Finger-jointing lines are still fed by hand from stacks of sawn boards. The integrators who build these lines want a floor-standing six-axis industrial robot arm with its gripper, ready to bolt down. It lifts a row of boards lying side by side, with gaps and rough faces, and lays it on the infeed for two shifts a day in sawdust at 5 to 45 °C.

Our robot cabinet supplies the drives, 24 V and control. The site has air at 6 bar and a suction line at 0.3 bar below room pressure. The arm must know its position after a night without power. With the drives dead, a fitter must be able to free any single joint from one place (ISO 10218-1). Integrators will fit other tools later, so the tool flange is standard.

We build robots from castings. Our lathes take work up to 650 mm long. Our gear shop hobs spur teeth but neither grinds teeth nor cuts bevels.

| Target | Value |
|---|---|
| Volume | 500 a year |
| Works cost, with gripper | at most $40,000 |
| Reach, swing axis to wrist centre | 3.2 m |
| Load on flange, gripper included | 130 kg |
| Loaded tool | faces down, within 30° |
| Row width | 1.2 m |
| Error in stack height to absorb | 20 mm |
| Swing | at least ±150° |
| Speed, three main axes / three wrist axes | at least 80 / 105°/s |
| Return to a point, at the flange | within 0.2 mm |
| Supply | 400 V, 2.7 kW mean over a cycle |
| Mass, with gripper | at most 1,700 kg |
| Base on the floor | at most 1,250 × 800 mm |
| Tool flange | ISO 9409-1-160-11-M12 |

The designer's answer:

**What 130 kg at 3.2 m asks of the joints**

The shoulder stands 320 mm ahead of the swing axis. The lower arm is 1,280 mm long, and the wrist centre lies 1,592.5 mm along and 200 mm above the elbow, 1,605 mm away. With the lower arm 85° forward, the reach is 320 + 1,275 + 1,605 = 3,200 mm.

I estimate 280 kg for the lower arm, 180 kg for the elbow housing with its motors, and 175 kg for the forearm and wrist. Stretched out, the shoulder then carries 9.81 × (280 × 0.6 + 180 × 1.28 + 175 × 2.3 + 130 × 2.88) = 11.5 kNm. The elbow carries 9.81 × (175 × 1.0 + 130 × 1.6) = 3.8 kNm.

The boards hang about 0.9 m below the wrist centre. At 30° of tilt the bend axis holds 130 × 9.81 × 0.9 × sin 30° = 570 Nm.

**Holding the arm up without paying for it in current**

A bare shoulder drive would need 11.5 kNm continuously, far above the 7 kNm of a 405 mm cycloidal reducer. A larger reducer and motor would cost more and draw current just to stand still, against a 2.7 kW mean.

A balancer behind the shoulder takes part of the weight instead. A gas spring would be shorter but loses pressure over the years, so I use three nested steel coils. Their wires are 27, 22 and 16.5 mm, and their rates are 54, 43 and 25 N/mm, 122 N/mm together. The rod pulls on a crank of 220 mm. Upright, the springs are squeezed by 36 mm; at 85° forward by 273 mm, which gives 122 × 273 = 33 kN. At a lever of 214 mm that is 7.1 kNm, and the drive is left with about 4.4 kNm. In front, the worst pose is near 40° forward with the forearm stretched out: the weight asks for 8.8 kNm, the springs give 13.2 kN × 181 mm = 2.4 kNm, and the drive holds about 6.4 kNm. Leaning back also squeezes the springs.

The 33 kN puts about 41 MPa on the 820 mm² core of the rod's M36 thread. A cast drum swings on two pins between ears bolted to the frame.

**Three large axes, one motor**

Axes 1 to 3 each have the same servo motor of 40 Nm and 3,400 rpm, which keeps purchasing and spares simple. Bought cycloidal reducers carry each joint on their own main bearings, so the lower arm needs support from one side only. A fork would add a second bearing and a second bored wall at each end.

| Axis | Ratio | Speed available | Torque, motor / rated |
|---|---|---|---|
| Swing | 186 | 110°/s | 7.4 / 5.0 kNm |
| Shoulder | 221 | 92°/s | 8.8 / 7.0 kNm |
| Elbow | 193.5 | 105°/s | 7.7 / 4.9 kNm |

Swing works against inertia: about 3,200 kg m² stretched out, of which the load is 130 × 3.2² = 1,330. The peak of 12.5 kNm gives 3.9 rad/s², so 100°/s takes about half a second.

The swing motor stands beside the axis and drives through a 30:136 spur pair. That leaves the centre free for a cable tube of 86 mm bore. One stop pin on the frame meets one lug on the base, which leaves ±170°.

**A forearm that fits a 650 mm lathe**

The roll journal and forearm tube in one piece would be 895 mm long. I split them into a shaft of 505 mm and a tube of 423 mm, followed by an extender of 455 mm, joined by spigots and bolt rings. Shaft and tube are ductile iron. The extender and wrist housing are aluminium A356, because mass out there loads every joint behind it.

The shaft runs in taper roller bearings 392 mm apart, and harness and shaft share the same centre.

**Wrist gears we can cut ourselves**

Cycloidal reducers on axes 4 and 5 would add two more dear bought items. Spur trains from our own hobs do the work: 8 × 8 = 64:1 for roll. For bend, a motor set across the fork would stand 200 mm out of its side. It lies lengthwise instead and drives a bought 16:1 hypoid pair, then a 14:42:66 train, 75:1 in all. With motors of 18 Nm and 2,000 rpm these give 187 and 159°/s, and 1,150 and 1,360 Nm against 1,050 Nm rated.

Hobbed, case-hardened teeth vary, and fixed centres would leave that variation as play. So the roll layshaft sits in two rings bored 0.15 mm off centre. The bend idler turns on a pin and a sleeve, each 0.6 mm eccentric. Turned at assembly, they should close the play to about 1.1 and 1.4 arcmin. At the flange, 200 mm out, 1.4 arcmin is 0.08 mm.

Axis 6 needs to be short, so it keeps a bought 101:1 reducer, with a 7 Nm motor inside the tilt housing. It reaches 196°/s.

**Picking a row with gaps in it**

Side clamps need room between rows, and large suction cups leak wherever a board edge crosses them. A foam mat with fifty cells of 44 × 42 mm, in pairs at 54 mm pitch, suits mixed boards: one of 96 mm or wider always covers a full pair. Each cell breathes through a 3 mm hole, so an open one leaks only a little. Without gaps, a 1.2 m row covers 42 cells: 42 × 1,817 mm² × 0.03 N/mm² = 2.3 kN, against 1.28 kN for the whole rated load. At full reach, though, counting the gripper as boards to be safe, swing pushes that load sideways with 1.6 kN at 3.9 rad/s² and outward with 130 × 1.75² × 3.2 = 1.3 kN at 100°/s, while only 1.0 kN presses it to the mat, and less in a row with gaps. Loaded moves need limits on speed and acceleration, worked out from friction tests on narrow boards with gaps at 30° of tilt, which cost time, and the cell needs a fence that stops boards flung off if suction fails.

The suction bar hangs on two sprung plungers with 25 mm of travel, and a proximity switch reports landing. Beam and bar are sawn aluminium extrusions whose slots take the spacer, valve, junction box and plunger feet.

**Castings, plate and the floor**

At 500 a year, patterns pay for themselves, and welded boxes would need jigs, hours and stress relief. Base, frame, lower arm and elbow housing are sand-cast ductile iron, mostly with 2° of draft and 4 mm of stock on machined faces. Near the shoulder the lower arm is a box of about 331 × 176 mm with 11 mm walls. There 11.5 kNm gives roughly 12 MPa, so the wall is there for stiffness.

Brackets and flat covers are laser-cut sheet; gear covers and motor lids are cast aluminium. Eight M24 bolts hold the base. The pull is worst across a corner: twice the static 14 kNm, over 0.81 m and two bolts, is about 17 kN each.

**Cables, position and sawdust**

The harness twists over 910 mm on axis 1 and 1,045 mm on axis 4, clamped at both ends. The gripper's cable and air line climb through axis 1 too, then run outside the arm, where integrators can change them. The 60 mm suction hose would crowd the twisting harness in the 86 mm tube, so it crosses axis 1 as a loop on the floor.

Each motor has a resolver and a 24 V brake. A board in the frame reads the resolvers, and a battery lets it count turns without power. Beside it, six buttons under a rubber membrane free one brake each.

O-rings seal the motor and reducer pilots, the covers of boards, large motors and the wrist's dry side sit on 1 mm gaskets, and a wiper guards the balancer's rod.

**Building and servicing it**

Reducer, frame and base are joined first, then the shoulder drive and lower arm. The elbow housing is built on a bench. Its roll wheel cannot pass the layshaft's rear bearing cone, so the two are meshed and lowered together. The balancer is closed in a press, and jack screws hold its piston until the eye is pinned. Once the gripper and its conduit are off, the wrist comes away as a unit: sixteen screws, plus plugs with a service loop in the extender.

Each gear cover is dowel-drilled together with its housing, so the two stay a pair.

**Check against the brief**

- Volume: not shown. The processes suit 500 a year, but machining and assembly hours are still to be worked out.
- Cost: not costed; purchase prices and shop hours must be added up against the $40,000 before release. The springs, the shared motor and the home-cut gears serve it.
- Reach: met, 3.20 m.
- Load within 30° of face down: to be tested. On estimated masses the elbow and bend axes hold it, but tilting the tool outward adds 0.57 kNm and brings the shoulder to about 7.0 kNm, its full rating. That leaves nothing for heavier castings, so it needs stronger springs or a lighter arm. Held out level, the load would need 1,150 Nm at the bend axis, above the 1,050 rated.
- Row width: met, cells span 1,338 mm. Grip on rough boards with gaps is to be tested; there are no check valves.
- Stack height: met, 25 mm.
- Swing: met at the joint, ±170°; the suction hose's floor loop is to be tested over that range.
- Speed: met at the joints. The slowest main axis is rated 90°/s, the slowest wrist axis 120°/s. Whether the mat holds a row at 80°/s and full reach is to be tested; a lower limit would miss the brief and call for more suction area.
- Return to a point: to be tested.
- Supply: 400 V met; the 2.7 kW mean is to be tested.
- Mass: met, about 1,465 kg; the castings as drawn may bring it to 1,530 kg.
- Base: met, 1,098 × 720 mm with its sockets.
- Flange: met, eleven M12 threads on 160 mm, with a 100 mm pilot and a 12 mm pin hole.
- Position without power, and freeing one joint: provided for, to be tested.
- Two shifts a day in sawdust at 5 to 45 °C: to be tested, once the fatigue of the balancer springs and the life of gears and bearings are calculated.

Trade-offs I accept: axes 4 and 6 are limited in software only. The conduit and suction hose allow less than the full range of axes 4 to 6. How much less stays open: it must be measured and set as limits in the cabinet, or a hose may tear off.

Two weak spots I don't accept:
- The rubber dampers are not sized for a full-speed crash, and swing has none. Axes 1 to 3 need stops that absorb one under full load, ½ × 3,200 × 1.75² = 4.9 kJ for swing, which can spare 20° for it.
- The shoulder drive relies on its springs. If they or their rod fail, its brake must hold more than (11,500 + 570) / 221 = 55 Nm, which may lengthen the shared motor.

Open points, not settled in the model below:
- Stops, shoulder brake, and stronger springs or a lighter arm: no release without them.
- Limits on speed, acceleration and the travel of axes 4 to 6: set in the cabinet, and the fence up, before the first row is carried.

design.py (build123d, millimetres) builds the pieces and their assembly, and ends with product, the parts list, where each made piece names the folder of its shop programs. Its other words: bodies: what moves as one, the first standing still; joins: how the copies of a body hold; joints: a tree, each at 0 in the pose drawn; holds_by: the pair that keeps a setting, or hand, or load; stops: copies that meet at the end of a range; loops: pins that close a linkage; couples: gears, screws, belts and cables; springs: their two ends; cables: drawn only; order: each copy with the way it comes from, and how far; show: about six seconds of the product at work; stands: false if it is held, hung or bolted down; mounted: what a wall, door or bench holds; yearly: how many are made in a year; spec: the ratings, loads, sizes and flows of such a product; turn: leaves its place by turning; drives: what moves each axis; tools: tool points with their payload; unit: two parts of one bought reducer or screw; harnesses: wires and cables with their ends, holds and runs, cut to length; tolerances: datums, sizes and fits that matter, by piece. Part 1 of 6:

FILE: design.py
"""Six-axis handling robot, 3.2 m reach, with spring balancer, dress pack and vacuum gripper."""
import math
from collections import namedtuple
from functools import cache

from build123d import *


# Corners of a section are (u, v), (u, v, radius) or (u, v, -chamfer).
# An outline is a band drawn anticlockwise round circles (u, v, r); a negative r is a hollow.
PX, NX, PY, NY, PZ, NZ = (1, 0, 0), (-1, 0, 0), (0, 1, 0), (0, -1, 0), (0, 0, 1), (0, 0, -1)
PITCH = {3: 0.5, 4: 0.7, 5: 0.8, 6: 1, 8: 1.25, 10: 1.5, 12: 1.75, 16: 2, 20: 1.5, 36: 3}
HEAD = {3: 5.5, 4: 7, 5: 8.5, 6: 10, 8: 13, 10: 16, 12: 18, 16: 24}  # ISO 4762
KEY = {3: 2.5, 4: 3, 5: 4, 6: 5, 8: 6, 10: 8, 12: 10, 16: 14}
CLEAR = {3: 3.4, 4: 4.5, 5: 5.5, 6: 6.6, 8: 9, 10: 11, 12: 13.5, 16: 17.5}  # ISO 273 medium
DRAFT, STOCK = 2, 4  # castings: degrees of draft, machining stock
SLIP, PRESS = 0.06, 0.04  # off or on the shaft's diameter
SHANK_PRESS, BALL_PRESS = 0.03, 0.012  # on a pinion's ground shank; at the seats of a ball bearing
DOWEL_SLIP, GASKET = 0.02, 1  # on a dowel's hole in the piece that comes off; under each dry cover

# ---- Axes and pose
SHOULDER_X, SHOULDER_Z = -320, 780
LOWER_ARM, ELBOW_RISE, FOREARM, FLANGE_OUT = 1280, 200, 1592.5, 200
LEAN, DIP, TWIST = 39, 12, 5  # lower arm back from upright, forearm below level, gripper about axis 6

# ---- Servo motors (flange face on z = 0, shaft toward -z)
Motor = namedtuple("Motor", "side flat length flange pcd screw pilot shaft reach socket")
LARGE = Motor(176, 108, 230, 18, 200, 12, 110, 28, 60, 0)  # axes 1 to 3
MEDIUM = Motor(120, 66, 200, 12, 130, 8, 80, 24, 6, 14)  # axes 4 and 5
SMALL = Motor(100, 60, 160, 10, 115, 6, 70, 20, 6, 12)  # axis 6
LID, LID_FLAT, LID_SCREWS = 10, 86, [(42, 81), (-81, 42), (-42, -81), (81, -42)]
SOCKET_UP, SOCKET_APART, PLUG, MOTOR_SEAM = 205, 34, 30, 177
KEY_W, KEY_TOP = 8, 17  # DIN 6885 key on the 28 shaft

# ---- Two-stage cycloidal reducers (case flange on z = 0, output toward +z)
Reducer = namedtuple("Reducer", "od pcd count screw flange body back out carrier out_pcd out_count out_screw sun planet pins")
SWING = Reducer(490, 458, 24, 12, 40, 424, 70, 65, 370, 320, 18, 16, 66, 66, 40)
SHOULDER = Reducer(405, 378, 24, 12, 35, 350, 70, 65, 290, 210, 18, 16, 21, 70, 66)
ELBOW = Reducer(330, 303, 24, 12, 35, 276, 65, 65, 226, 184, 15, 16, 24, 52.5, 88)
TURN = Reducer(190, 170, 16, 8, 16, 148, 38, 28, 112, 76, 8, 10, 11, 27.5, 40)

# ---- Spur gears (module, teeth, shift, what a tooth is thinned by), bearings and seals (bore, outside, width)
Gear = namedtuple("Gear", "module teeth shift thinned")


class Ring(namedtuple("Ring", "bore od width")):
    @property
    def shaft(self):
        """The journal that it is pressed onto."""
        return self.bore + round(0.02 + self.bore / 4000, 2)

    @property
    def housing(self):
        """The bore that it is pressed into."""
        return self.od - round(0.02 + self.od / 4000, 2)


SWING_GEAR, SWING_PINION = Gear(3, 136, 0, 0.08), Gear(3, 30, 0, 0.08)
ROLL_WHEEL, ROLL_PINION = Gear(2.5, 96, -0.4, 0.01), Gear(2.5, 12, 0.4, 0.01)  # with the first stage, 1.1 arcmin at axis 4
FIRST_WHEEL, FIRST_PINION = Gear(1.5, 104, -0.4, 0.05), Gear(1.5, 13, 0.4, 0.05)
BEND_WHEEL, BEND_IDLER, BEND_PINION = Gear(3, 66, 0.3, 0.01), Gear(3, 42, -0.3, 0.01), Gear(3, 14, 0.3, 0.01)  # 1.4 arcmin at axis 5
LAY_THROW, IDLER_THROW = 0.15, 0.6  # of the layshaft's two rings; of the idler's pin and of its sleeve
SPLINE = Gear(0.8, 20, 0.3, 0.01)  # motor 5 slides into the hypoid pinion
HYPOID_RATIO, HYPOID_BORE, LAY_SEAT, BEND_PILOT = 16, 30, 24, 60
IDLER_FOOT, IDLER_LAND, IDLER_HEAD, IDLER_REACH = 25, 40, 36, 18  # the idler's pin in housing, sleeve and cover; its ends' length
ROLL_FRONT, ROLL_REAR = Ring(130, 180, 32), Ring(100, 140, 25)  # 32926, 32920
BEND_NEAR, BEND_FAR = Ring(65, 100, 23), Ring(50, 80, 20)  # 32013, 32010
LAYSHAFT, PINION_BEARING, IDLER_NEEDLES = Ring(20, 47, 15.25), Ring(25, 52, 20.6), Ring(75, 92, 35)  # 30204, 3205, NK75/35
CAGE_ROOM, CONE_WIDTH = {LAYSHAFT: (40, 2), BEND_FAR: (72, 4), BEND_NEAR: (88, 4)}, {LAYSHAFT: 14}  # across and deep, behind the cup
ECCENTRIC, THRUST_WASHER, PINION_NUT = Ring(40, 60, 18), Ring(75, 100, 1), Ring(25, 38, 7)  # round a 30204; AS75100; KM5
EYE_BEARING, EYE_OUTER, CIRCLIP = Ring(50, 75, 35), 28, Ring(66, 78, 2.5)  # GE50 and the width of its outer ring; DIN 472 75 x 2.5
PIVOT_BUSH, PIVOT_FLANGE, ROD_BUSH, ROD_WIPER = Ring(60, 70, 20), (90, 5), Ring(45, 55, 35), Ring(45, 55, 7)
SWING_SEAL, ROLL_SEAL, HUB_SEAL = Ring(100, 120, 12), Ring(150, 180, 15), Ring(110, 130, 12)  # DIN 3760
SEALING_WASHER = Ring(12.7, 20, 1.5)  # under the screw that locks the idler
OUTER_SEAL, INNER_SEAL = Ring(80, 100, 7), Ring(60, 80, 7)  # DIN 3760, on both sides of the greased bearing of axis 5
SHIM = 1  # DIN 988 packs, picked at assembly to preload each pair of taper bearings and to set the hypoid pair
SHIM_OUTSIDE = {ROLL_REAR: 120, LAYSHAFT: 28, BEND_FAR: 62, PINION_BEARING: 35}
FACE_CORD, FACE_SEAT, SWING_RING, HUB_RING, FLANGE_RING = 3, 2.4, 200, 150, 44  # O-rings under the reducers' outputs, squeezed 20%
RING_LEAD, RING_LEAD_ANGLE = 3, 15  # ISO 3601-2 lead-in on a shaft's end that an O-ring passes
CLINCH_HOLE = 8.8  # for a self-clinching nut M6


def cord(pilot):
    return 2 if pilot < 200 else 3


def ring_chamfer(pilot):
    """The chamfer of a bore that squeezes an O-ring by 20% into the corner of a pilot and its flange."""
    return round(1.37 * cord(pilot), 2)


def apart(a, b):
    return a.module * (a.teeth + b.teeth) / 2


def polar(r, angle, start=(0, 0)):
    return start[0] + r * math.cos(math.radians(angle)), start[1] + r * math.sin(math.radians(angle))


def oblong(u0, u1, v0, v1, r):
    return [(u0 + r, v0 + r, r), (u1 - r, v0 + r, r), (u1 - r, v1 - r, r), (u0 + r, v1 - r, r)]


def quartered(points):
    """The points, and their copies turned by one, two and three right angles."""
    return [(c * u - s * v, s * u + c * v, *rest) for c, s in ((1, 0), (0, 1), (-1, 0), (0, -1)) for u, v, *rest in points]


# ---- Base
BASE_PARTING, FOOT_WEB, FOOT_TOP, BASE_ROOF, BASE_TOP, BASE_REAR = 6, 32, 42, 170, 213, 700
FOOT_AT, FOOT_PAD, TOE_FLAT = 285, 66, 354
FOOT = quartered([(FOOT_AT, FOOT_AT, 75), (0, 715, -400)])
ANCHORS = quartered([(308, 262), (262, 308)])  # M24 floor bolts
BASE_HOLES = quartered([(226, 226)])  # hold the casting on the machine's table
COLUMN = [(0, 20), (304, 20), (303, 34), (272, 35, 25), (218, 150, 80), (214, BASE_TOP + STOCK, 14), (0, BASE_TOP + STOCK)]
COLUMN_ROOM = [(0, -60), (260, -60), (264, BASE_PARTING), (199, 145, 30), (198, BASE_ROOF - STOCK, 12), (0, BASE_ROOF - STOCK)]
TUNNEL, TUNNEL_TOP = oblong(150, BASE_REAR + 30, -150, 150, 14), 190
PANEL_Z, PANEL = 92, oblong(-130, 130, -72, 72, 10)
PANEL_SCREWS = [(u, v) for u in (-120, 0, 120) for v in (-63, 63)]
STOP_RADIUS, STOP_PIN, STOP_BOSS, CABLE_BORE, CABLE_TUBE_PCD = 285, 40, 72, 86, 116

# ---- Frame
SWING_SEAT, GEAR_ROOF, DECK = 270, 404, 432
TURNTABLE = [(0, 246), (252, SWING_SEAT - 2), (252, 418, 36), (104, DECK), (0, DECK)]
GEAR_ROOM = [(0, 200), (208, 200), (208, 292), (215, 300), (215, 308), (232, 325, 10), (232, GEAR_ROOF, 22), (54, GEAR_ROOF),
             (54, 480), (0, 484)]
MOTOR1_ANGLE = -49
MOTOR1_AT = polar(apart(SWING_GEAR, SWING_PINION), MOTOR1_ANGLE)
PLINTH, PLINTH_FOOT = oblong(-94, 94, -94, 94, 26), 335
SHOULDER_SEAT, MOTOR2_Y, SHOULDER_CROWN = 25, -165, -115
SHOULDER_DISC = [(0, -62), (233, -62, 5), (236, 0), (232, 52, 14), (192, 84, 30), (168, 88, 8), (160, -SHOULDER_CROWN, 8),
                 (0, -SHOULDER_CROWN)]
SHOULDER_ROOM = [(0, -240), (47, -240), (50, -194), (50, -172), (76, -172, 10), (76, -93, 10), (180, -93, 12), (206, -72, 10),
                 (206, -42, 10), (180, -42, 6), (180, -28), (171, -20), (171, STOCK), (209, STOCK), (209, 37), (205, 100), (0, 100)]
TOWER = [(SHOULDER_X, SHOULDER_Z, 226), (-497, 692, 45), (-455, 555, 40), (-235, 335, 35), (-70, 350, 40), (-10, 535, -130),
         (-114, 790, 35), (-124, 868, 35)]
TOWER_POCKET = [(-452, 552, 14), (-272, 388, 14), (-215, 400, -40), (-172, 458, 14), (-178, 552, 14),
                (SHOULDER_X, SHOULDER_Z, -238)]
LIFT_LUG, LIFT_HOLE = [(-425, 965, 14), (-345, 990, 14), (-352, 1016, 14), (-398, 1014, 14)], (-334, 982)
CROWN_PAD = [(-250, 878, 9), (-212, 866, 9), (-204, 878, 9), (-240, 908, 9)]
BOX_FACE, BOX_FLOOR = -245, -72
BOX = [(-187, 592, 24), (-324, 527, 24), (-288, 451, 24), (-215, 402, 24), (-98, 408, 24), (-73, 455, 24), (-72, 576, 24)]
BOX_SCREWS = [(-188, 606), (-337, 532), (-219, 388), (-91, 396), (-62, 586)]
GUSSET, GUSSET_HOLE = [(-70, 425, 14), (34, 425, 14), (-14, 520, 18), (-70, 535, 14)], (-24, 518)
WINDOW, WINDOW_AT = oblong(-34, 34, -30, 30, 26), (-108, 548)  # the cables' way into the board recess
DRESS_Y, DRESS_SCREWS = -92, [(-150, 766), (-96, 767), (-112, 668)]
OIL_PLUGS = [(-292, 916), (-296, 646)]
PIVOT_X, BALANCER_Y, PIVOT_Z = 360, 245, 630
EAR_IN, EAR_THICK, EAR_BORE, EAR_DROP, EAR_SCREWS = 195, 44, 95, 182, (-88, -58, -28)
EAR_STOCK, EAR_DOWELS, EAR_FLOAT, PIVOT_NECK = 3, (-118, -8), 0.5, 86
BRIDGE_UNDER, BRIDGE_TOP = 312, 342
BRIDGE = [(110, -20, 30), (345, -20, 30), (345, 455, 30), (235, 455, 30), (20, 215, 30)]
BRIDGE_RIB = oblong(252, 328, 20, 460, 14)  # ties the balancer's ears together
SHOULDER_STOP, ELBOW_STOP, BUFFER = 280, 214, (40, 20)  # radii of the dampers; a damper's diameter and height

# ---- Balancer (its axis is z, toward the rod's eye)
CRANK, CRANK_ANGLE, CRANK_THICK = 220, 12, 30
DRUM_REAR, DRUM_NOSE, SPRING_SEAT, BUSH_SEAT, TRUNNION = -160, 400, 365, 352, EAR_IN - EAR_FLOAT - PIVOT_FLANGE[1]
LINER, LINER_FROM, LINER_LAND, GUIDE_BAND = Ring(314, 320, 275), -151.5, 110, Ring(309, 314, 5.6)  # the piston's guide
SPRING_STEP = 7  # the steps in drum and piston that centre the springs
BUSH_BOSS = 310  # the inner end of the boss round the rod's bush
DRUM = [(0, -177), (195, DRUM_REAR - 3), (195, -118, 6), (179, -104, 8), (179, -66, 10), (175, -58, 10), (175, DRUM_NOSE - 8, 70),
        (0, DRUM_NOSE + 4)]
DRUM_ROOM = [(0, -270), (156, -260), (156, -148), (161, -140), (161, -90), (157, -84), (157, -62), (165, -52),
             (165, SPRING_SEAT - 30, 20),
             (152, SPRING_SEAT), (90.5, SPRING_SEAT), (89, SPRING_SEAT - SPRING_STEP), (66, SPRING_SEAT - SPRING_STEP),
             (60, BUSH_BOSS, 8), (23, BUSH_BOSS), (23, BUSH_SEAT + STOCK), (46, BUSH_SEAT + STOCK), (46, 470), (0, 474)]
DRUM_PCD, DRUM_SCREWS = 356, 12
END_COVER = [(0, -12), (163, -12), (164, -STOCK, 2), (195, -STOCK), (193, 20, 4), (152, 21, 8), (128, 42, 20), (0, 46)]
END_COVER_ROOM = [(0, -50), (138, -50), (140, -STOCK), (110, 24, 10), (0, 34)]
EAR = [(0, 0, 64), (-128, -166, 14), (-127, -174, 12), (-4, -174, 12), (133, -150, -125)]
EAR_FACE = [(u, v, r + 4) for u, v, r in EAR[:4]]
ROD, ROD_THREAD, ROD_THREADS, EYE_SHANK, PISTON_AT, PISTON = 45, 36, (43, 50), 105, 600, (312, 25)
ROD_NOSE, ROD_PIN_AT, BAND_AT = 30, -55.5, -19  # a spring pin through its nose locks the rod in the eye
OUTER_SPRING, INNER_SPRING, CORE_SPRING = (300, 27, 4.75), (230, 22, 6), (170, 16.5, 8.25)  # outside, wire, active coils
SPRING_FREE, LOCK_NUT = 525, (55, 36)  # the inner spring's free length; ISO 10513 M36 x 3, across and high

# ---- Lower arm (z along it): rows are z, front, rear, inner side, outer side
ARM_PARTING, ARM_WALL = 232, 11
ARM_ROWS = [(0, -150, 150, 88, 262), (110, -182, 146, 88, 262), (220, -198, 133, 88, 264), (330, -201, 122, 88, 266),
            (440, -193, 126, 88, 268), (550, -183, 138, 88, 272), (660, -180, 146, 90, 282), (770, -184, 148, 122, 300),
            (880, -192, 150, 168, 314), (980, -196, 156, 198, 321), (1080, -191, 164, 204, 323), (1180, -176, 164, 204, 324),
            (1280, -155, 155, 204, 324)]
HUB_PILOT, LOW_HUB, TOP_HUB = 10, (162, 80, 270), (166, 200, 330)  # radius, inner face, outer face
HUB_FLOOR, HUB_CUP, HUB_PCD, HUB_FLAT = 30, 134, 296, 163.5
ARM_HOLE, ARM_BOSSES = (-13, 580), [(u, v) for u in (-74, 74) for v in (-74, 74)]
ELBOW_LUG_ANGLE, ELBOW_LUG_FACE, SHOULDER_LUG_FACE = -45, 148, 25

# ---- Arm housing (axis 3 at the origin, the forearm toward -x)
NOSE, CASE_FRONT, CASE_FLOOR, CASE_REAR, COVER_REAR = -270, 150, 165, 245, 268
ELBOW_SEAT, MOTOR3_Y, MOTOR4_X = 145, 31, 140
BARREL = [(0, NOSE - 12), (112, NOSE - STOCK), (112, -205, 60), (96, -130, 80), (96, 100, 40), (118, 160), (0, 160)]
BARREL_ROOM = [(0, -356), (86, -350), (86, -228), (76, -228), (74, -170), (74, 100, 20), (64, 125), (64, 200), (0, 200)]
ELBOW_DISC = [(0, -96), (135, -96, 20), (178, -55, 20), (183, -10), (182, STOCK), (0, STOCK)]
ELBOW_ROOM = [(0, -150), (50, -150), (50, -84), (138, -84, 4), (142, -60), (142, -26), (134, -19), (134, STOCK), (130, 70), (0, 70)]
ELBOW_WEB = [(-188, -20, 20), (140, -20, 20), (150, 170, 20), (-245, 170, 20), (-262, 85, -50)]
LAY_ANGLE, MOTOR4_ANGLE = 110, 160
LAY_AT = polar(apart(ROLL_WHEEL, ROLL_PINION), LAY_ANGLE)
ECCENTRIC_AT = polar(-LAY_THROW, LAY_ANGLE + 90, LAY_AT)  # the rings are drawn in the middle of their setting
MOTOR4_AT = polar(apart(FIRST_WHEEL, FIRST_PINION), MOTOR4_ANGLE, LAY_AT)
GEAR_CASE = [(0, 0, 145), (*LAY_AT, 103), (*MOTOR4_AT, 84)]
CASE_SCREWS = [*[polar(135, a) for a in (205, 250, 295, 340, 25)], *[polar(93, a, LAY_AT) for a in (50, 100)],
               *[polar(74, a, MOTOR4_AT) for a in (115, 190)]]
CASE_DOWELS = [polar(135, 272), polar(93, 75, LAY_AT)]
CASE_THROUGH = [CASE_SCREWS[k] for k in (0, 4, 5)]  # drilled through, to hold the casting while it is machined
GUIDE_PADS, BARREL_PAD = (-140, -40), 118
ELBOW_PAD_Y, ELBOW_PADS = 46, [(70, -132), (-10, -148)]

# ---- Forearm (z along axis 4, toward the elbow)
TUBE_REAR, TUBE_FRONT, WRIST_REAR = -305, -690, -1140
SHAFT_FLANGE, SHAFT_END, SHAFT_BORE, SHAFT_PCD, WHEEL_PCD = 20, 200, 66, 178, 84
WHEEL_DOWELS, WHEEL_SCREWS = (quartered([polar(WHEEL_PCD / 2, a) for a in angles]) for angles in ([0], [22.5, 45, 67.5]))
TUBE_PCD, WRIST_PCD, TUBE_FLANGE, EXTENDER_FLANGE = 232, 216, 22, 20
TUBE_LENGTH, EXTENDER_LENGTH = TUBE_REAR - TUBE_FRONT, TUBE_FRONT - WRIST_REAR
TUBE_PILOT, SHAFT_PILOT, SPIGOT, SKIRT = 186, 202, 5, 33
TUBE = [(0, -17.5), (130, -6.5), (130, TUBE_FLANGE + 2), (98, TUBE_FLANGE + 5, 5), (105, 330, 200),
        (107, TUBE_LENGTH + SKIRT + STOCK), (0, TUBE_LENGTH + SKIRT + 12)]
TUBE_ROOM = [(0, -96), (80, -90), (80, 25), (86, 45), (92, 312, 30), (71, 350, 8), (71, TUBE_LENGTH + STOCK),
             (91, TUBE_LENGTH + STOCK, 3), (97, TUBE_LENGTH + SKIRT + STOCK), (97, 500),
             (0, 508)]  # the skirt is cast thicker toward its root, to feed, and is bored out
EXTENDER = [(0, -18), (120, -7), (120, EXTENDER_FLANGE + 2), (94, EXTENDER_FLANGE + 5, 3), (99, 416, 14), (130, 421, 4),
            (130, EXTENDER_LENGTH + 2), (0, EXTENDER_LENGTH + 13)]
EXTENDER_ROOM = [(0, -98), (84, -90), (84, 540), (0, 548)]
TUBE_HOLES, GLAND_PLATE_PCD = (74, 185), 173

# ---- Wrist (wrist centre at the origin, the elbow toward +x)
WRIST_LENGTH = FOREARM + WRIST_REAR
FORK, NEAR_FACE, GEAR_FLOOR, FAR_FACE = 100, -125, 112, 152
WRIST_ROWS = [(100, -118, 138, 116, 28), (190, -118, 140, 117, 30), (280, -118, 140, 116, 34), (350, -117, 132, 114, 62),
              (400, -114, 119, 113, 96), (440, -112, 112, 112, 108)]  # x, sides, half height, corner
NEAR_CHEEK = [(0, 0, 120), (305, -68, 38), (412, -12, 26), (412, 12, 26), (305, 68, 38)]
THROAT = [(-160, -160, 10), (217.5, -160, 10), (204.6, 0, -60), (217.5, 160, 10), (-160, 160, 10)]
IDLER_X, CROSS_ANGLE = apart(BEND_WHEEL, BEND_IDLER), 15
CROSS_AT = polar(apart(BEND_IDLER, BEND_PINION), CROSS_ANGLE, (IDLER_X, 0))
FAR_CHEEK = [(0, 0, 130), (*CROSS_AT, 92)]
FAR_SCREWS = [*[polar(116, a) for a in (85, 135, 180, 225, 280)], (130, 107), (142, -85),
              *[polar(78, a, CROSS_AT) for a in (-65, 5, 75)]]
FAR_DOWELS, FAR_RIM, FAR_CROWN = [polar(116, 110), polar(116, 250), polar(78, -30, CROSS_AT), polar(78, 40, CROSS_AT)], 10, 32
SIDE_COVER = [(0, 0, [(0, 0, 115), (305, -68, 33), (412, -12, 21), (412, 12, 21), (305, 68, 33)]),  # rise, slope, outline
              (28, 2, [(0, 0, 109), (304, -66, 31), (410, -11, 19), (410, 11, 19), (304, 66, 31)]),
              (47, 3, [(0, 0, 91), (300, -54, 28), (404, -8, 16), (404, 8, 16), (300, 54, 28)]),
              (56, 3.5, [(0, 0, 58), (295, -28, 24), (392, -4, 12), (392, 4, 12), (295, 28, 24)])]
SIDE_SCREWS, SIDE_SEAT = [(u, v * s) for u, v in ((75, 84), (335, 62)) for s in (1, -1)], 14
HYPOID_ROOM = [(217, -100, 10), (312, -100, 10), (312, 100, 10), (217, 100, 10), (159, 0, 40)]
CARTRIDGE_SEAT, MOTOR5_X, CARTRIDGE, CARTRIDGE_PCD = 335, 360, 70, 120
CARTRIDGE_NOSE, RETAINER_PCD, RETAINER_THICK = -52, 60.5, 4
TILT_HALF, TILT_FOOT, TILT_TOP, TURN_SEAT, MOTOR6_Z = 97, -95, 62, -144, -78
TILT_BARREL = [(0, TILT_FOOT - 12), (97, TILT_FOOT - STOCK), (97, -66, 12), (88, -48, 12), (88, TILT_TOP + STOCK),
               (0, TILT_TOP + 12)]
TILT_CAP = [(0, -3), (88, -3), (87.5, 8, 2), (70, 8, 2), (58, 36, 16), (0, 38)]
TILT_CAP_ROOM = [(0, -30), (64, -30), (66, -3), (54, 31, 12), (0, 33)]
NEAR_SUNK = OUTER_SEAL.width + 1  # the near bearing lies behind its seal
STUB_NOSE = TILT_HALF - NEAR_SUNK - BEND_NEAR.width - CAGE_ROOM[BEND_NEAR][1] - INNER_SEAL.width
BEND_PCD, STUB_PCD, CAP_PCD, TILT_CAP_PCD = 84, 100, 62, 160
TOOL_FLANGE, TOOL_PCD, TOOL_PILOT = 200, 160, 100  # ISO 9409-1-160-11-M12

# ---- Gripper (wrist centre at the origin, its length along y)
SPACER_TUBE, SPACER_FLANGE, SPACER_SCREWS = 114, 14, [(u, v) for u in (-60, 60) for v in (-55, 55)]
BEAM_TOP, BEAM = -500, (160, 80, 610)
HOLDER, HOLDER_TOP, BLOCK = 12, -395, (80, 60, 120)
PLUNGER_Y = BEAM[2] / 2 + HOLDER + BLOCK[1] / 2
PLUNGER, PLUNGER_TOP, PLUNGER_COLLAR, PLUNGER_TRAVEL = 25, -365, -650, 25
PLUNGER_BUSH, PLUNGER_SPRING, PLUNGER_FREE = Ring(25, 28, 30), (40, 3, 7), 85
BAR_TOP, BAR, BAR_CAP, FOAM = -800, (130, 55, 1380), 26, 20
PLUNGER_FOOT, FOOT_SCREWS = (110, 140, 15), [(u, v) for u in (-40, 40) for v in (-55, 55)]
HOSE_Y, HOSE, CUFF_CLIP = 540, 60, 24
SUCTION_HOLES = [(u, 54 * k) for u in (-28, 28) for k in range(-12, 13)]  # each throttles a cell that lies open
SUCTION_CELL = (44, 42, 6)  # the fifty hold 2.7 kN at 0.3 bar, twice the rated load


def facing(x, y, z, way):
    """A place whose z points along way."""
    return Plane((x, y, z), x_dir=PY if way[0] else PX, z_dir=way).location


LOW = Pos(SHOULDER_X, 0, SHOULDER_Z) * Rot(0, LEAN, 0)
UP = Pos((LOW * Pos(0, 0, LOWER_ARM)).position) * Rot(0, -DIP, 0)
WRIST = UP * Pos(-FOREARM, 0, ELBOW_RISE)
TILT = Pos(WRIST.position)
TOOL = TILT * Rot(0, 0, -TWIST)
CRANK_AT = polar(CRANK, -CRANK_ANGLE)
EYE_AT = (LOW * Pos(CRANK_AT[0], BALANCER_Y, CRANK_AT[1])).position
ROD_OUT = math.hypot(PIVOT_X - EYE_AT.X, PIVOT_Z - EYE_AT.Z)
BALANCER = Pos(PIVOT_X, BALANCER_Y, PIVOT_Z) * Rot(0, math.degrees(math.atan2(EYE_AT.X - PIVOT_X, EYE_AT.Z - PIVOT_Z)), 0)
SPRING_FITTED = SPRING_SEAT + PISTON_AT - ROD_OUT
SPRING_MORE = {OUTER_SPRING: SPRING_STEP, INNER_SPRING: 0, CORE_SPRING: -2 * SPRING_STEP}  # longer than the inner spring


# ======== Places
def axis2(y, way):
    return facing(SHOULDER_X, y, SHOULDER_Z, way)


def axis4(x, way=PX, at=(0, 0)):
    return facing(x, at[0], ELBOW_RISE + at[1], way)


def level(z, way=PZ):
    return facing(0, 0, z, way)


def side(y, way, at=(0, 0)):
    return facing(at[0], y, at[1], way)


def sides(y, way, points):
    return [side(y, way, p) for p in points]


def spots(place, points):
    return [place * Pos(u, v) for u, v in points]


def ring(place, pcd, count, start=0):
    return spots(place, [polar(pcd / 2, start + 360 * k / count) for k in range(count)])


def lifted(places, height, frame=Pos()):
    return [frame * p * Pos(0, 0, height) for p in places]


def motor_holes(place, m):
    return ring(place, m.pcd, 4, 45)


def case_holes(place, r):
    return ring(place, r.pcd, r.count, 180 / r.count)


def output_holes(place, r):
    return ring(place, r.out_pcd, r.out_count)


def damper(centre, y, radius, angle, way):
    """A damper's seat at a radius and angle about an axis along y; it looks anticlockwise (1) or clockwise (-1)."""
    return Pos(centre[0], y, centre[1]) * Rot(0, -angle, 0) * facing(radius, 0, 0, (0, 0, way))


REDUCER1, REDUCER2, REDUCER3, REDUCER6 = level(SWING_SEAT, NZ), axis2(SHOULDER_SEAT, PY), side(ELBOW_SEAT, PY), level(TURN_SEAT, NZ)
MOTOR1 = Pos(*MOTOR1_AT, DECK) * Rot(0, 0, MOTOR1_ANGLE)
MOTOR2, MOTOR3 = axis2(MOTOR2_Y, NY), side(MOTOR3_Y, NY) * Rot(0, 0, -90)
MOTOR4, MOTOR5, MOTOR6 = axis4(MOTOR4_X, NX, MOTOR4_AT) * Rot(0, 0, 180 - MOTOR4_ANGLE), facing(MOTOR5_X, 0, 0, PX), level(MOTOR6_Z)
SHOULDER_DAMPERS = [damper((SHOULDER_X, SHOULDER_Z), 38, SHOULDER_STOP, a, w) for a, w in ((15, 1), (185, -1))]
ELBOW_DAMPERS = [damper((0, 0), 160, ELBOW_STOP, a, w) for a, w in ((232, 1), (148, -1))]
BEND_DAMPERS = [Pos(176, 0, 70 * s) * Rot(0, -90 + 30.5 * s, 0) for s in (1, -1)]
PANEL_SEAT = facing(BASE_REAR, 0, PANEL_Z, PX)
PLINTH_PLUG = MOTOR1 * facing(55, -96, -45, NY)
HUBS = [(0, LOW_HUB, SHOULDER), (LOWER_ARM, TOP_HUB, ELBOW)]


# ======== Sketches
def section(corners):
    """A face with these corners, rounded or chamfered."""
    points, ends, edges = [Vector(*c[:2]) for c in corners], [], []
    for k, (p, corner) in enumerate(zip(points, corners)):
        size = corner[2] if len(corner) > 2 else 0
        back, on = (points[k - 1] - p).normalized(), (points[(k + 1) % len(points)] - p).normalized()
        half = math.radians(back.get_angle(on)) / 2
        run = size / math.tan(half) if size > 0 else -size
        ends.append((p + back * run, p + on * run))
        if size > 0:
            edges.append(Edge.make_three_point_arc(ends[k][0], p + (back + on).normalized() * (size / math.sin(half) - size),
                                                   ends[k][1]))
        elif size < 0:
            edges.append(Edge.make_line(*ends[k]))
    edges += [Edge.make_line(ends[k - 1][1], ends[k][0]) for k in range(len(ends))]
    face = Face(Wire(edges))
    return face if face.normal_at().Z > 0 else -face


def outline(circles, inset=0):
    """The face inside a band round the circles."""
    discs = [(Vector(u, v), r - inset) for u, v, r in circles]
    if len(discs) == 1:
        return Face(Wire([Edge.make_circle(discs[0][1], Plane(discs[0][0]))]))
    normals = [math.atan2((b - a).Y, (b - a).X) - math.acos((ra - rb) / (b - a).length)
               for (a, ra), (b, rb) in zip(discs, discs[1:] + discs)]
    edges = []
    for k, (centre, r) in enumerate(discs):
        turn = (normals[k] - normals[k - 1]) % math.tau - (math.tau if r < 0 else 0)
        ways = [Vector(math.cos(a), math.sin(a)) for a in (normals[k - 1], normals[k - 1] + turn / 2, normals[k])]
        after, r_after = discs[(k + 1) % len(discs)]
        edges += [Edge.make_three_point_arc(*[centre + w * r for w in ways]),
                  Edge.make_line(centre + ways[2] * r, after + ways[2] * r_after)]
    return Face(Wire(edges))


def hexagon(across):
    return section([polar(across / math.sqrt(3), 60 * k) for k in range(6)])


def rectangle(u0, u1, v0, v1):
    return section([(u0, v0), (u1, v0), (u1, v1), (u0, v1)])


def slot(length, width):
    return outline([(0, s * (length - width) / 2, width / 2) for s in (-1, 1)])


def octagon(across, flat, corner):
    return section(quartered([(across / 2, -flat / 2, corner), (across / 2, flat / 2, corner)]))


def gear_face(g):
    """Involute teeth of 20 degrees, the first on +x."""
    pressure, pitch = math.radians(20), g.module * g.teeth / 2
    base, root, tip = pitch * math.cos(pressure), pitch + g.module * (g.shift - 1.25), tip_radius(g)
    half = (g.module * (math.pi / 2 + 2 * g.shift * math.tan(pressure)) - g.thinned) / (2 * pitch) + math.tan(pressure) - pressure
    start = max(base, root)
    radii = [start + (tip - start) * f for f in (0, 0.12, 0.35, 0.65, 1)]
    flank = [(r, math.degrees(half - math.tan(math.acos(base / r)) + math.acos(base / r))) for r in radii]
    edges, step, foot = [], 360 / g.teeth, flank[0][1]
    for k in range(g.teeth):
        rise, fall = ([Vector(*polar(r, k * step + way * a)) for r, a in flank] for way in (-1, 1))
        edges += [Edge.make_spline(rise), Edge.make_line(rise[-1], fall[-1]), Edge.make_spline(fall[::-1])]
        if root < base:
            edges += [Edge.make_line(polar(root, k * step - foot), rise[0]), Edge.make_line(fall[0], polar(root, k * step + foot))]
        edges.append(Edge.make_line(polar(root, k * step + foot), polar(root, (k + 1) * step - foot)))
    return Face(Wire(edges))


def tip_radius(g):
    return g.module * (g.teeth / 2 + 1 + g.shift)


def meshed(a, phase, toward, b):
    """The turn of gear b that meshes with gear a, which is turned by phase and sees b at the angle toward."""
    return toward + 180 + ((toward - phase) * a.teeth + 180) / b.teeth


# ======== Features; each works on the part that is being built
Cut = namedtuple("Cut", "kind place size depth more")
CUTS = []  # the machined features, in the order in which they are drawn


def revolved(corners, place=Pos(), mode=Mode.ADD):
    revolve(place * (Plane.XZ * section(corners)), Axis(place), mode=mode)


def prism(face, place, height, mode=Mode.ADD):
    extrude(place * face, abs(height), dir=Plane(place).z_dir * math.copysign(1, height), mode=mode)


def blended(radius):
    """Rounds the corner where the last feature meets the rest."""
    fillet(edges(Select.NEW), radius)


def boss(circles, place, height, edge=0, draft=DRAFT, mode=Mode.ADD, blend=0):
    """A drafted pad with a rounded rim and a blend at its foot; a negative height grows against the place's z."""
    face, way = place * outline(circles), Plane(place).z_dir * math.copysign(1, height)
    with BuildPart(mode=Mode.PRIVATE) as pad:
        extrude(face if face.normal_at().dot(way) > 0 else -face, abs(height), taper=draft)
        if edge:
            fillet(pad.faces().sort_by(Axis((0, 0, 0), way))[-1].edges(), edge)
    add(pad.part, mode=mode)
    if blend:
        blended(blend)


def rods(places, d, height, mode=Mode.ADD):
    add([p * Pos(0, 0, min(height, 0)) * Solid.make_cylinder(d / 2, abs(height)) for p in places], mode=mode)


def sink(places, corners):
    tool = Solid.revolve(Plane.XZ * section(corners), 360, Axis.Z)
    add([p * tool for p in places], mode=Mode.SUBTRACT)


def turned(corners):
    revolved(corners)
    CUTS.append(Cut("turn", Pos(), 0, 0, corners))


def hobbed(g, z0, z1):
    gaps = Face(Wire.make_circle(tip_radius(g) + 2), [gear_face(g).outer_wire()])
    prism(gaps, level(z0), z1 - z0, Mode.SUBTRACT)
    CUTS.append(Cut("hob", level(z0), g, z1 - z0, None))


def faced(place, face, stock=3 * STOCK):
    """Takes off all that stands on the face, up to stock above it."""
    prism(face, place, stock, Mode.SUBTRACT)
    CUTS.append(Cut("face", place * Rot(0 if stock > 0 else 180, 0, 0), 0, abs(stock), place * face))


def spotfaced(places, d, stock=2 * STOCK, inner=0):
    sink(places, [(inner / 2, 0), (d / 2, 0), (d / 2, stock), (inner / 2, stock)])
    CUTS.extend(Cut("spot", p, d, stock, inner) for p in places)


def grooved(place, outside, neck, width=6):
    """A turned groove; one of these also faces the back of a flange."""
    sink([place], [(neck / 2, 0), (outside / 2, 0), (outside / 2, width), (neck / 2, width)])
    CUTS.append(Cut("groove", place, outside, width, neck))


def recessed(place, d, width, bore):
    """A circlip's groove in a bore."""
    rods([place], d, width, Mode.SUBTRACT)
    CUTS.append(Cut("recess", place, d, width, bore))


def bored(places, d, depth, lead=0.8, cored=0):
    """A seat with a lead-in; cored is the hole that is there before."""
    mouth = [(d / 2, -lead), (d / 2 + lead, 0)] if lead else [(d / 2, 0)]
    sink(places, [(0, -depth), (d / 2, -depth), *mouth, (0, 0)])
    CUTS.extend(Cut("bore", p, d, depth, (lead, cored)) for p in places)


def sealed_bore(place, pilot, depth, cored):
    """The seat of a pilot that has an O-ring in its corner, cut to the middle of its tolerance."""
    bored([place], pilot + SLIP * (pilot > 200), depth, ring_chamfer(pilot), cored)


def cup_seat(place, b, sunk=0, cored=0):
    """The seat of a taper bearing's cup, with room for the cage behind it."""
    bored([place], b.housing, b.width + sunk, cored=cored)
    bored([place * Pos(0, 0, -b.width - sunk)], *CAGE_ROOM[b], 0, cored)


def ring_seat(place, bore, cored):
    """The recess for an O-ring that is squeezed between two faces."""
    spotfaced([place * Pos(0, 0, -FACE_SEAT)], bore + 2 * FACE_CORD, FACE_SEAT, cored)


def led_in(place, d):
    """A cone on a shaft's end for an O-ring to slide over; its edges are polished round."""
    rise = RING_LEAD * math.tan(math.radians(RING_LEAD_ANGLE))
    sink([place], [(d / 2 - rise, 0), (d / 2 + rise, -2 * RING_LEAD), (d / 2 + rise, 0)])
    CUTS.append(Cut("lead", place, d, RING_LEAD, rise))


def drill_point(d):
    return 0.3 * d if d <= 25 else 0  # twist drills of 118 degrees; larger ones are flat


REAM_STOCK, REAM_RUNOUT = 0.2, 0.5  # the drill before a reamer is this much thinner, and goes this much deeper


def drilled(places, d, depth, kind="drill"):
    floor = [(0, -depth - drill_point(d))]
    if kind == "ream":
        core, deep = d - REAM_STOCK, depth + REAM_RUNOUT
        floor = [(0, -deep - drill_point(core)), (core / 2, -deep)]
    sink(places, [*floor, (d / 2, -depth), (d / 2, 0.5), (0, 0.5)])
    CUTS.extend(Cut(kind, p, d, depth, None) for p in places)


def counterbored(places, size, depth, head):
    drilled(places, CLEAR[size], depth)
    rods(places, HEAD[size] + 2, -head, Mode.SUBTRACT)
    CUTS.extend(Cut("counterbore", p, HEAD[size] + 2, head, None) for p in places)


def tapped(places, size, depth, drilled_to=0):
    core, deep = round(size - PITCH[size], 1), drilled_to or depth + 3 * PITCH[size]
    sink(places, [(0, -deep - drill_point(core)), (core / 2, -deep), (core / 2, -depth), (size / 2, -depth), (size / 2, 0.5),
                  (0, 0.5)])
    CUTS.extend(Cut("tap", p, size, depth, (core, deep)) for p in places)


def marked(*places):
    """Zero marks; those on the two sides of a joint stand in line when its axis is at zero."""
    drilled(places, 3, 1)


def rim(circles, outside, inside):
    """The strip along an outline, between two insets."""
    return Face(outline(circles, outside).outer_wire(), [outline(circles, inside).outer_wire()])


# ======== Base and frame
BASE_CLIP, SUPPLY_CLIP = (facing(x, y, 168, NZ) * Rot(0, 0, -90) for x, y in ((540, -42), (490, 45)))
CABLE_TUBE_SEAT = level(BASE_ROOF, NZ) * Rot(0, 0, 90)
EARTH_SEAT, BASE_DRAIN = facing(620, -85, 168, NZ), facing(-85, 0, BASE_ROOF, NZ)
DECK_BRACKET, DECK_SCREWS = level(DECK) * Rot(0, 0, 105), [(72, 0), (92, 0)]
TOWER_CLIP = side(50, PY, (-152, 500)) * Rot(0, 0, -130)
BRACKET_SCREWS, BRIDGE_SCREWS = [(0, -14), (0, 14)], [(-82, 0), (82, 0)]
BOARD_AT, BOARD, BOARD_HOLES = (-180, 505), (150, 100), [(u, v) for u in (-69, 69) for v in (-44, 44)]
STAND_SCREWS = [(-307, 512), (-307, 528)]


@cache
def base_skin():
    with BuildPart() as skin:
        parting = level(BASE_PARTING)
        boss(FOOT, parting, FOOT_WEB - BASE_PARTING, 6)
        for pad in quartered([(FOOT_AT, FOOT_AT, FOOT_PAD)]):
            boss([pad], parting, -BASE_PARTING - STOCK)
            boss([pad], parting, FOOT_TOP + 3 - BASE_PARTING, blend=2.5)
        revolved(COLUMN)
        boss(TUNNEL, parting, TUNNEL_TOP - BASE_PARTING, 7)
        split(bisect_by=Plane.YZ.offset(BASE_REAR), keep=Keep.BOTTOM)
        boss(oblong(180, STOP_RADIUS + 50, -60, 60, 16), level(TUNNEL_TOP - 8), 24, 5)
        boss(oblong(STOP_RADIUS - 27, STOP_RADIUS + 27, -26, 26, 10), level(TUNNEL_TOP - 8), 76, 5, blend=10)
    return skin.part


@cache
def base_core():
    with BuildPart() as core:
        revolved(COLUMN_ROOM)
        for height, edge in ((178 - BASE_PARTING, 10), (-66, 0)):
            boss(oblong(190, BASE_REAR - 16, -138, 138, 20), level(BASE_PARTING), height, edge)
        boss(oblong(120, 260, -138, 138, 20), level(BASE_PARTING), BASE_ROOF - STOCK - BASE_PARTING, 10)
        for seat in (BASE_CLIP, SUPPLY_CLIP, EARTH_SEAT):
            boss([(0, 0, 14)], seat * Pos(0, 0, -12), 12, draft=10, mode=Mode.SUBTRACT)
        boss([(0, 0, 46)], level(150), 110)
        prism(outline(oblong(-108, 108, -50, 50, 15)), PANEL_SEAT * Pos(0, 0, -40), 70)
    return core.part


def make_base():
    with BuildPart() as base:
        add(base_skin())
        add(base_core(), mode=Mode.SUBTRACT)
        tapped(spots(level(FOOT_WEB), BASE_HOLES), 10, 30)
        spotfaced(spots(level(0, NZ), quartered([(FOOT_AT, FOOT_AT)])), 2 * FOOT_PAD + 4, STOCK + 1)
        spotfaced([level(BASE_ROOF, NZ)], 360, STOCK + 1, 80)
        sealed_bore(level(BASE_ROOF, NZ), SWING_SEAL.bore, 34, 84)
        faced(Pos(FOOT_AT, TOE_FLAT, BASE_PARTING - 1), rectangle(-55, 45, 0, 15), FOOT_WEB - BASE_PARTING + 1)  # where the gate was
        spotfaced([level(BASE_TOP)], 434, STOCK + 1, 80)
        bored([level(BASE_TOP)], SWING.carrier + SLIP, BASE_TOP - SWING_SEAT + SWING.out, cored=80)
        ring_seat(level(SWING_SEAT - SWING.out), SWING_RING, 84)
        spotfaced(spots(level(FOOT_TOP), ANCHORS), 52, STOCK)
        bored(spots(level(FOOT_TOP), ANCHORS), 28, FOOT_TOP + 0.5, 0)
        drilled(output_holes(level(BASE_ROOF, NZ), SWING), CLEAR[16], 40)
        tapped(spots(PANEL_SEAT, PANEL_SCREWS), 6, 10)
        tapped([BASE_CLIP, SUPPLY_CLIP, EARTH_SEAT], 6, 12)
        tapped([BASE_DRAIN], 10, 30)
        tapped(ring(CABLE_TUBE_SEAT, CABLE_TUBE_PCD, 4, 45), 6, 12)
        marked(Pos(STOP_RADIUS - 15, 0, TUNNEL_TOP + 68))
    return base.part


def stop_lug(seat, y0, y1, root):
    """A lug behind a damper's seat, from y0 to y1; root is how far it reaches in toward the axis."""
    corners = [(seat * Pos(u, 0, w)).position for u, w in ((12, -12), (-root, -12), (-root, -75), (8, -30))]
    circles = [(p.X, p.Z, 13) for p in corners]
    turn = (corners[1] - corners[0]).cross(corners[2] - corners[1]).Y
    boss(circles if turn < 0 else circles[::-1], side(y0, NY), y0 - y1, 5)


@cache
def frame_skin():
    with BuildPart() as skin:
        parting = side(0, NY)
        revolved(TURNTABLE)
        boss(TOWER, parting, 68, 20)
        boss(TOWER, parting, -46, 10)
        revolved(SHOULDER_DISC, axis2(0, NY))
        boss(oblong(-92, 92, -92, 92, 22), axis2(SHOULDER_CROWN + 5, NY), SHOULDER_CROWN + 5 - MOTOR2_Y + STOCK, blend=16)
        for height in (42, -12):
            boss(LIFT_LUG, parting, height, 6)
        boss([(*LIFT_HOLE, 22)], parting, 82, 3)
        boss(oblong(-300, -262, 975, 1020, 9), parting, 60, 4)
        boss(CROWN_PAD, side(SHOULDER_CROWN + 30, NY), 44, 5)
        for seat in SHOULDER_DAMPERS:
            stop_lug(seat, 0, 60, 58)
        for u, v in DRESS_SCREWS:
            boss([(u, v, 17)], parting, STOCK - DRESS_Y)
        boss([(u, v, r + 9) for u, v, r in BOX], parting, STOCK - BOX_FACE)
        revolved([(0, DECK), (72, DECK), (76, 640), (0, 640)], mode=Mode.SUBTRACT)
        boss(GUSSET, side(-146, NY), 26, 8)
        boss(PLINTH, MOTOR1 * Pos(0, 0, STOCK), PLINTH_FOOT - DECK - STOCK, 18)
        boss([(0, 0, 22)], PLINTH_PLUG * Pos(0, 0, -14), 14, blend=2.5)
        revolved([(0, 283.5), (STOP_BOSS / 2, 286), (STOP_BOSS / 2, 400), (0, 400)], Pos(-STOP_RADIUS, 0, 0))
        for height, edge in ((100, 18), (-10, 0)):
            boss(oblong(220, 345, 314, 444, 26), parting, height, edge)
        boss(BRIDGE, level(BRIDGE_UNDER - STOCK), BRIDGE_TOP - BRIDGE_UNDER + STOCK, 8)
        boss(BRIDGE_RIB, level(BRIDGE_TOP - 10), 62, 10)
        for y in (BALANCER_Y - EAR_IN - EAR_THICK, BALANCER_Y + EAR_IN):
            boss(oblong(PIVOT_X - 148, PIVOT_X + 18, y - 5, y + EAR_THICK + 3, 12), level(BRIDGE_UNDER - STOCK),
                 PIVOT_Z - EAR_DROP - BRIDGE_UNDER + 2 * STOCK, draft=1.5)
        boss([(*p, 16) for p in POST_SCREWS], side(POST_Y - 15, NY), -15, blend=4)
        boss([(PIVOT_X - 125, BRIDGE_UNDER + 14, 16)], side(POST_Y - 15, NY), -15, blend=4)  # a pad to lie on while it is machined
        boss([(0, 0, 14)], TOWER_CLIP * Pos(0, 0, -26), 26, blend=4)
    return skin.part


@cache
def frame_core():
    with BuildPart() as recess:
        prism(outline(BOX, 19), side(BOX_FLOOR, NY), BOX_FLOOR - BOX_FACE + STOCK)
        revolved([(0, 300), (248, 300), (248, GEAR_ROOF + 15, 36), (0, GEAR_ROOF + 15)], mode=Mode.SUBTRACT)
    with BuildPart() as core:
        revolved(GEAR_ROOM)
        boss(oblong(-74, 74, -74, 74, 50), MOTOR1 * Pos(0, 0, -24), -58, 8)
        rods(motor_holes(MOTOR1, LARGE), 24, -33, Mode.SUBTRACT)
        rods([MOTOR1 * Pos(0, 0, -30)], LARGE.pilot - 2 * STOCK, 50)
        revolved(SHOULDER_ROOM, REDUCER2)
        for height, edge in ((98, 8), (-40, 0)):
            boss(TOWER_POCKET, side(46, NY), height, edge)
        prism(outline(oblong(-190, -92, 452, 590, 20)), side(-14, NY), 36)
        prism(outline(oblong(256, 326, -82, -8, 14)), level(280), 146)
        prism(outline(WINDOW), facing(-85, *WINDOW_AT, PX), 60)
        add(recess.part)
    return core.part


EAR_SEATS = [Pos(PIVOT_X + u, BALANCER_Y + s * (EAR_IN + EAR_THICK / 2), 0) * level(BRIDGE_UNDER, NZ) for s in (-1, 1)
             for u in EAR_SCREWS]
EAR_PINS = [Pos(PIVOT_X + u, BALANCER_Y + s * (EAR_IN + EAR_THICK / 2), PIVOT_Z - EAR_DROP) for s in (-1, 1) for u in EAR_DOWELS]
STOP_SEAT, STOP_LOCK = facing(-STOP_RADIUS, 0, 290, NZ), facing(-STOP_RADIUS, -STOP_BOSS / 2, 309, NY)
BRIDGE_HOLES = [(u, v) for u in (230, 350) for v in (160, 390)]  # hold the casting on the machine's table
FLOOR_HOLES = sides(BOX_FLOOR - 1, NY, [(-285, 470), (-200, 475), (-118, 510)])  # likewise, and plugged afterwards
TOWER_HOLES = [side(-43, NY, (-375, 1016)), side(-69, NY, (-425, 545)), *FLOOR_HOLES]
POST_Y, POST_SCREWS = 495, [(345, 365), (345, 420)]

def make_frame():
    with BuildPart() as frame:
        add(frame_skin())
        add(frame_core(), mode=Mode.SUBTRACT)
        tapped(spots(level(BRIDGE_TOP), BRIDGE_HOLES), 10, 38)
        drilled(TOWER_HOLES[:2], 8.5, 75)
        tapped(FLOOR_HOLES, 10, 12, 75)
        spotfaced([REDUCER1], 508, 9, 406)
        sealed_bore(REDUCER1, SWING.body, 28, 406)
        spotfaced([STOP_SEAT], STOP_BOSS - 8, 8)
        bored([STOP_SEAT], STOP_PIN, 40)
        spotfaced(EAR_SEATS, 32, STOCK + 1)
        drilled(EAR_SEATS, CLEAR[16], 145)
        bored([level(GEAR_ROOF, NZ)], SWING_SEAL.od, DECK - GEAR_ROOF + 1, cored=104)
        faced(MOTOR1, outline(PLINTH, -2), STOCK + 1)
        sealed_bore(MOTOR1, LARGE.pilot, 26, 96)
        for seat in EAR_SEATS[1::3]:
            faced(Pos(seat.position.X, seat.position.Y, PIVOT_Z - EAR_DROP), outline(oblong(-94, 80, -32, 32, 8)), STOCK + 1)
        spotfaced([REDUCER2], SHOULDER.od + 6, STOCK + 1, 334)
        sealed_bore(REDUCER2, SHOULDER.body, 26, 334)
        faced(MOTOR2, outline(oblong(-95, 95, -95, 95, 20)), STOCK + 1)
        sealed_bore(MOTOR2, LARGE.pilot, 8, 92)
        faced(side(BOX_FACE, NY), outline(BOX, -3), STOCK + 1)
        spotfaced(sides(DRESS_Y, NY, DRESS_SCREWS), 46, 24)
        tapped(case_holes(REDUCER1, SWING) + case_holes(REDUCER2, SHOULDER), 12, 24)
        tapped(motor_holes(MOTOR1, LARGE) + motor_holes(MOTOR2, LARGE), 12, 20)
        tapped(sides(BOX_FACE, NY, BOX_SCREWS) + spots(DECK_BRACKET, DECK_SCREWS) + [TOWER_CLIP], 6, 12)
        tapped([STOP_LOCK, *sides(POST_Y, PY, POST_SCREWS)], 10, 19)
        tapped(lifted(SHOULDER_DAMPERS, -0.3) + sides(DRESS_Y, NY, DRESS_SCREWS), 10, 13)
        tapped(sides(SHOULDER_CROWN, NY, OIL_PLUGS) + [PLINTH_PLUG], 20, 46)
        tapped(spots(side(BOX_FLOOR, NY, BOARD_AT), BOARD_HOLES), 3, 8)
        tapped(sides(BOX_FLOOR, NY, STAND_SCREWS), 6, 11)
        tapped([side(-82, NY, LIFT_HOLE)], 20, 30)
        spotfaced([side(-171, NY, GUSSET_HOLE)], 22, 3)
        tapped([side(-171, NY, GUSSET_HOLE)], 8, 14)
        drilled(EAR_PINS, 12, 16, "ream")
        marked(facing(TURNTABLE[1][0], 0, SWING_SEAT + 10, PX), Pos(SHOULDER_X, 12, SHOULDER_Z + 235))
    return frame.part


# ======== Lower arm
PEG, PEG_AT = 3.2, 9.5  # the hole beside its screw that clocks a hose holder
ARM_CLIP, ARM_HOSE_SEAT, ARM_DRESS_CLIPS = side(248, NY, ARM_HOLE), side(322, PY, (105, 714)) * Rot(0, 0,
        -80), [side(282, PY, (-60, 470)), side(322, PY, (-60, 850))]
ARM_BOSS_SEATS = spots(side(78, NY, ARM_HOLE), ARM_BOSSES)
ARM_LUG_FACES = [side(SHOULDER_LUG_FACE, NY, (0, SHOULDER_STOP)),
                 side(ELBOW_LUG_FACE, NY, polar(ELBOW_STOP, ELBOW_LUG_ANGLE, (0, LOWER_ARM)))]


def arm_loft(wall):
    faces = []
    for z, x0, x1, y0, y1 in ARM_ROWS:
        x0, x1, y0, y1, r = x0 + wall, x1 - wall, y0 + wall, y1 - wall, 18 - wall * 0.7
        near, far = ((abs(y - ARM_PARTING) + 20) * math.tan(math.radians(DRAFT)) for y in (y0, y1))
        faces.append(level(z) * section([(x0 + near, y0, r), (x1 - near, y0, r), (x1, ARM_PARTING), (x1 - far, y1, r),
                                         (x0 + far, y1, r), (x0, ARM_PARTING)]))
    return faces


@cache
def lower_arm_skin():
    with BuildPart() as skin:
        loft(arm_loft(0))
        for z, (r, y0, y1), _ in HUBS:
            near, far = ((abs(y - ARM_PARTING) + STOCK) * math.tan(math.radians(DRAFT)) for y in (y0, y1))
            revolved([(0, y0 - STOCK), (r - near, y0 - STOCK), (r, ARM_PARTING), (r - far, y1 + STOCK), (0, y1 + STOCK)],
                     side(0, PY, (0, z)))
            revolved([(0, y0 - 10), (r - 93, y0 - 10), (r - 100, y0 + 2 * HUB_PILOT, 6), (0, y0 + 2 * HUB_PILOT)],
                     side(0, PY, (0, z)), Mode.SUBTRACT)
        for u, v in ARM_BOSSES:
            boss([(ARM_HOLE[0] + u, ARM_HOLE[1] + v, 16)], side(97, NY), 19, 3, 8)
        for seat in (ARM_HOSE_SEAT, *ARM_DRESS_CLIPS):
            boss([(0, 0, 24)], seat * Pos(0, 0, -42), 42, 3, 5, blend=6)
        boss([(-120, 225, 14), (0, 262, 14), (0, 292, 14), (-60, 284, 16), (-122, 262, 14)], side(95, NY), 17, 5, 8, blend=4)
        boss(oblong(-19, 19, SHOULDER_STOP - 28, SHOULDER_STOP + 24, 10), side(95, NY), 95 - SHOULDER_LUG_FACE, 5)
        lug = side(212, NY, (0, LOWER_ARM)) * Rot(0, 0, ELBOW_LUG_ANGLE)
        boss(oblong(ELBOW_STOP - 26, ELBOW_STOP + 22, -20, 20, 10), lug * Pos(0, 0, 212 - ARM_PARTING), ARM_PARTING - ELBOW_LUG_FACE, 5)
        boss(oblong(ELBOW_STOP - 26, ELBOW_STOP + 22, -20, 20, 10), lug * Pos(0, 0, 212 - ARM_PARTING), -20, 5)
    return skin.part


@cache
def lower_arm_core():
    with BuildPart() as core:
        loft(arm_loft(ARM_WALL))
        for z, (r, y0, y1), _ in HUBS:
            floor = y0 + HUB_PILOT + HUB_FLOOR + STOCK
            rods([side(y0 - 10, PY, (0, z))], 2 * r - 6, 240, Mode.SUBTRACT)
            revolved([(0, floor), (r - 16, floor, 8), (r - 16, y1 - 46, 8), (HUB_CUP, y1 - 34, 8), (HUB_CUP, y1 + STOCK),
                      (HUB_CUP - 4, y1 + 70), (0, y1 + 70)], side(0, PY, (0, z)))
            prism(outline(oblong(-60, 60, floor + 4, y1 - 34, 20)), level(z), 190 if z == 0 else -190)
        rods([ARM_CLIP], 36, -20, Mode.SUBTRACT)
        window = [(ARM_HOLE[0], ARM_HOLE[1] + v, 27) for v in (-14, 14)]
        prism(outline(window), side(80, NY), -40)
        boss(window, side(80, NY), 40)
    return core.part
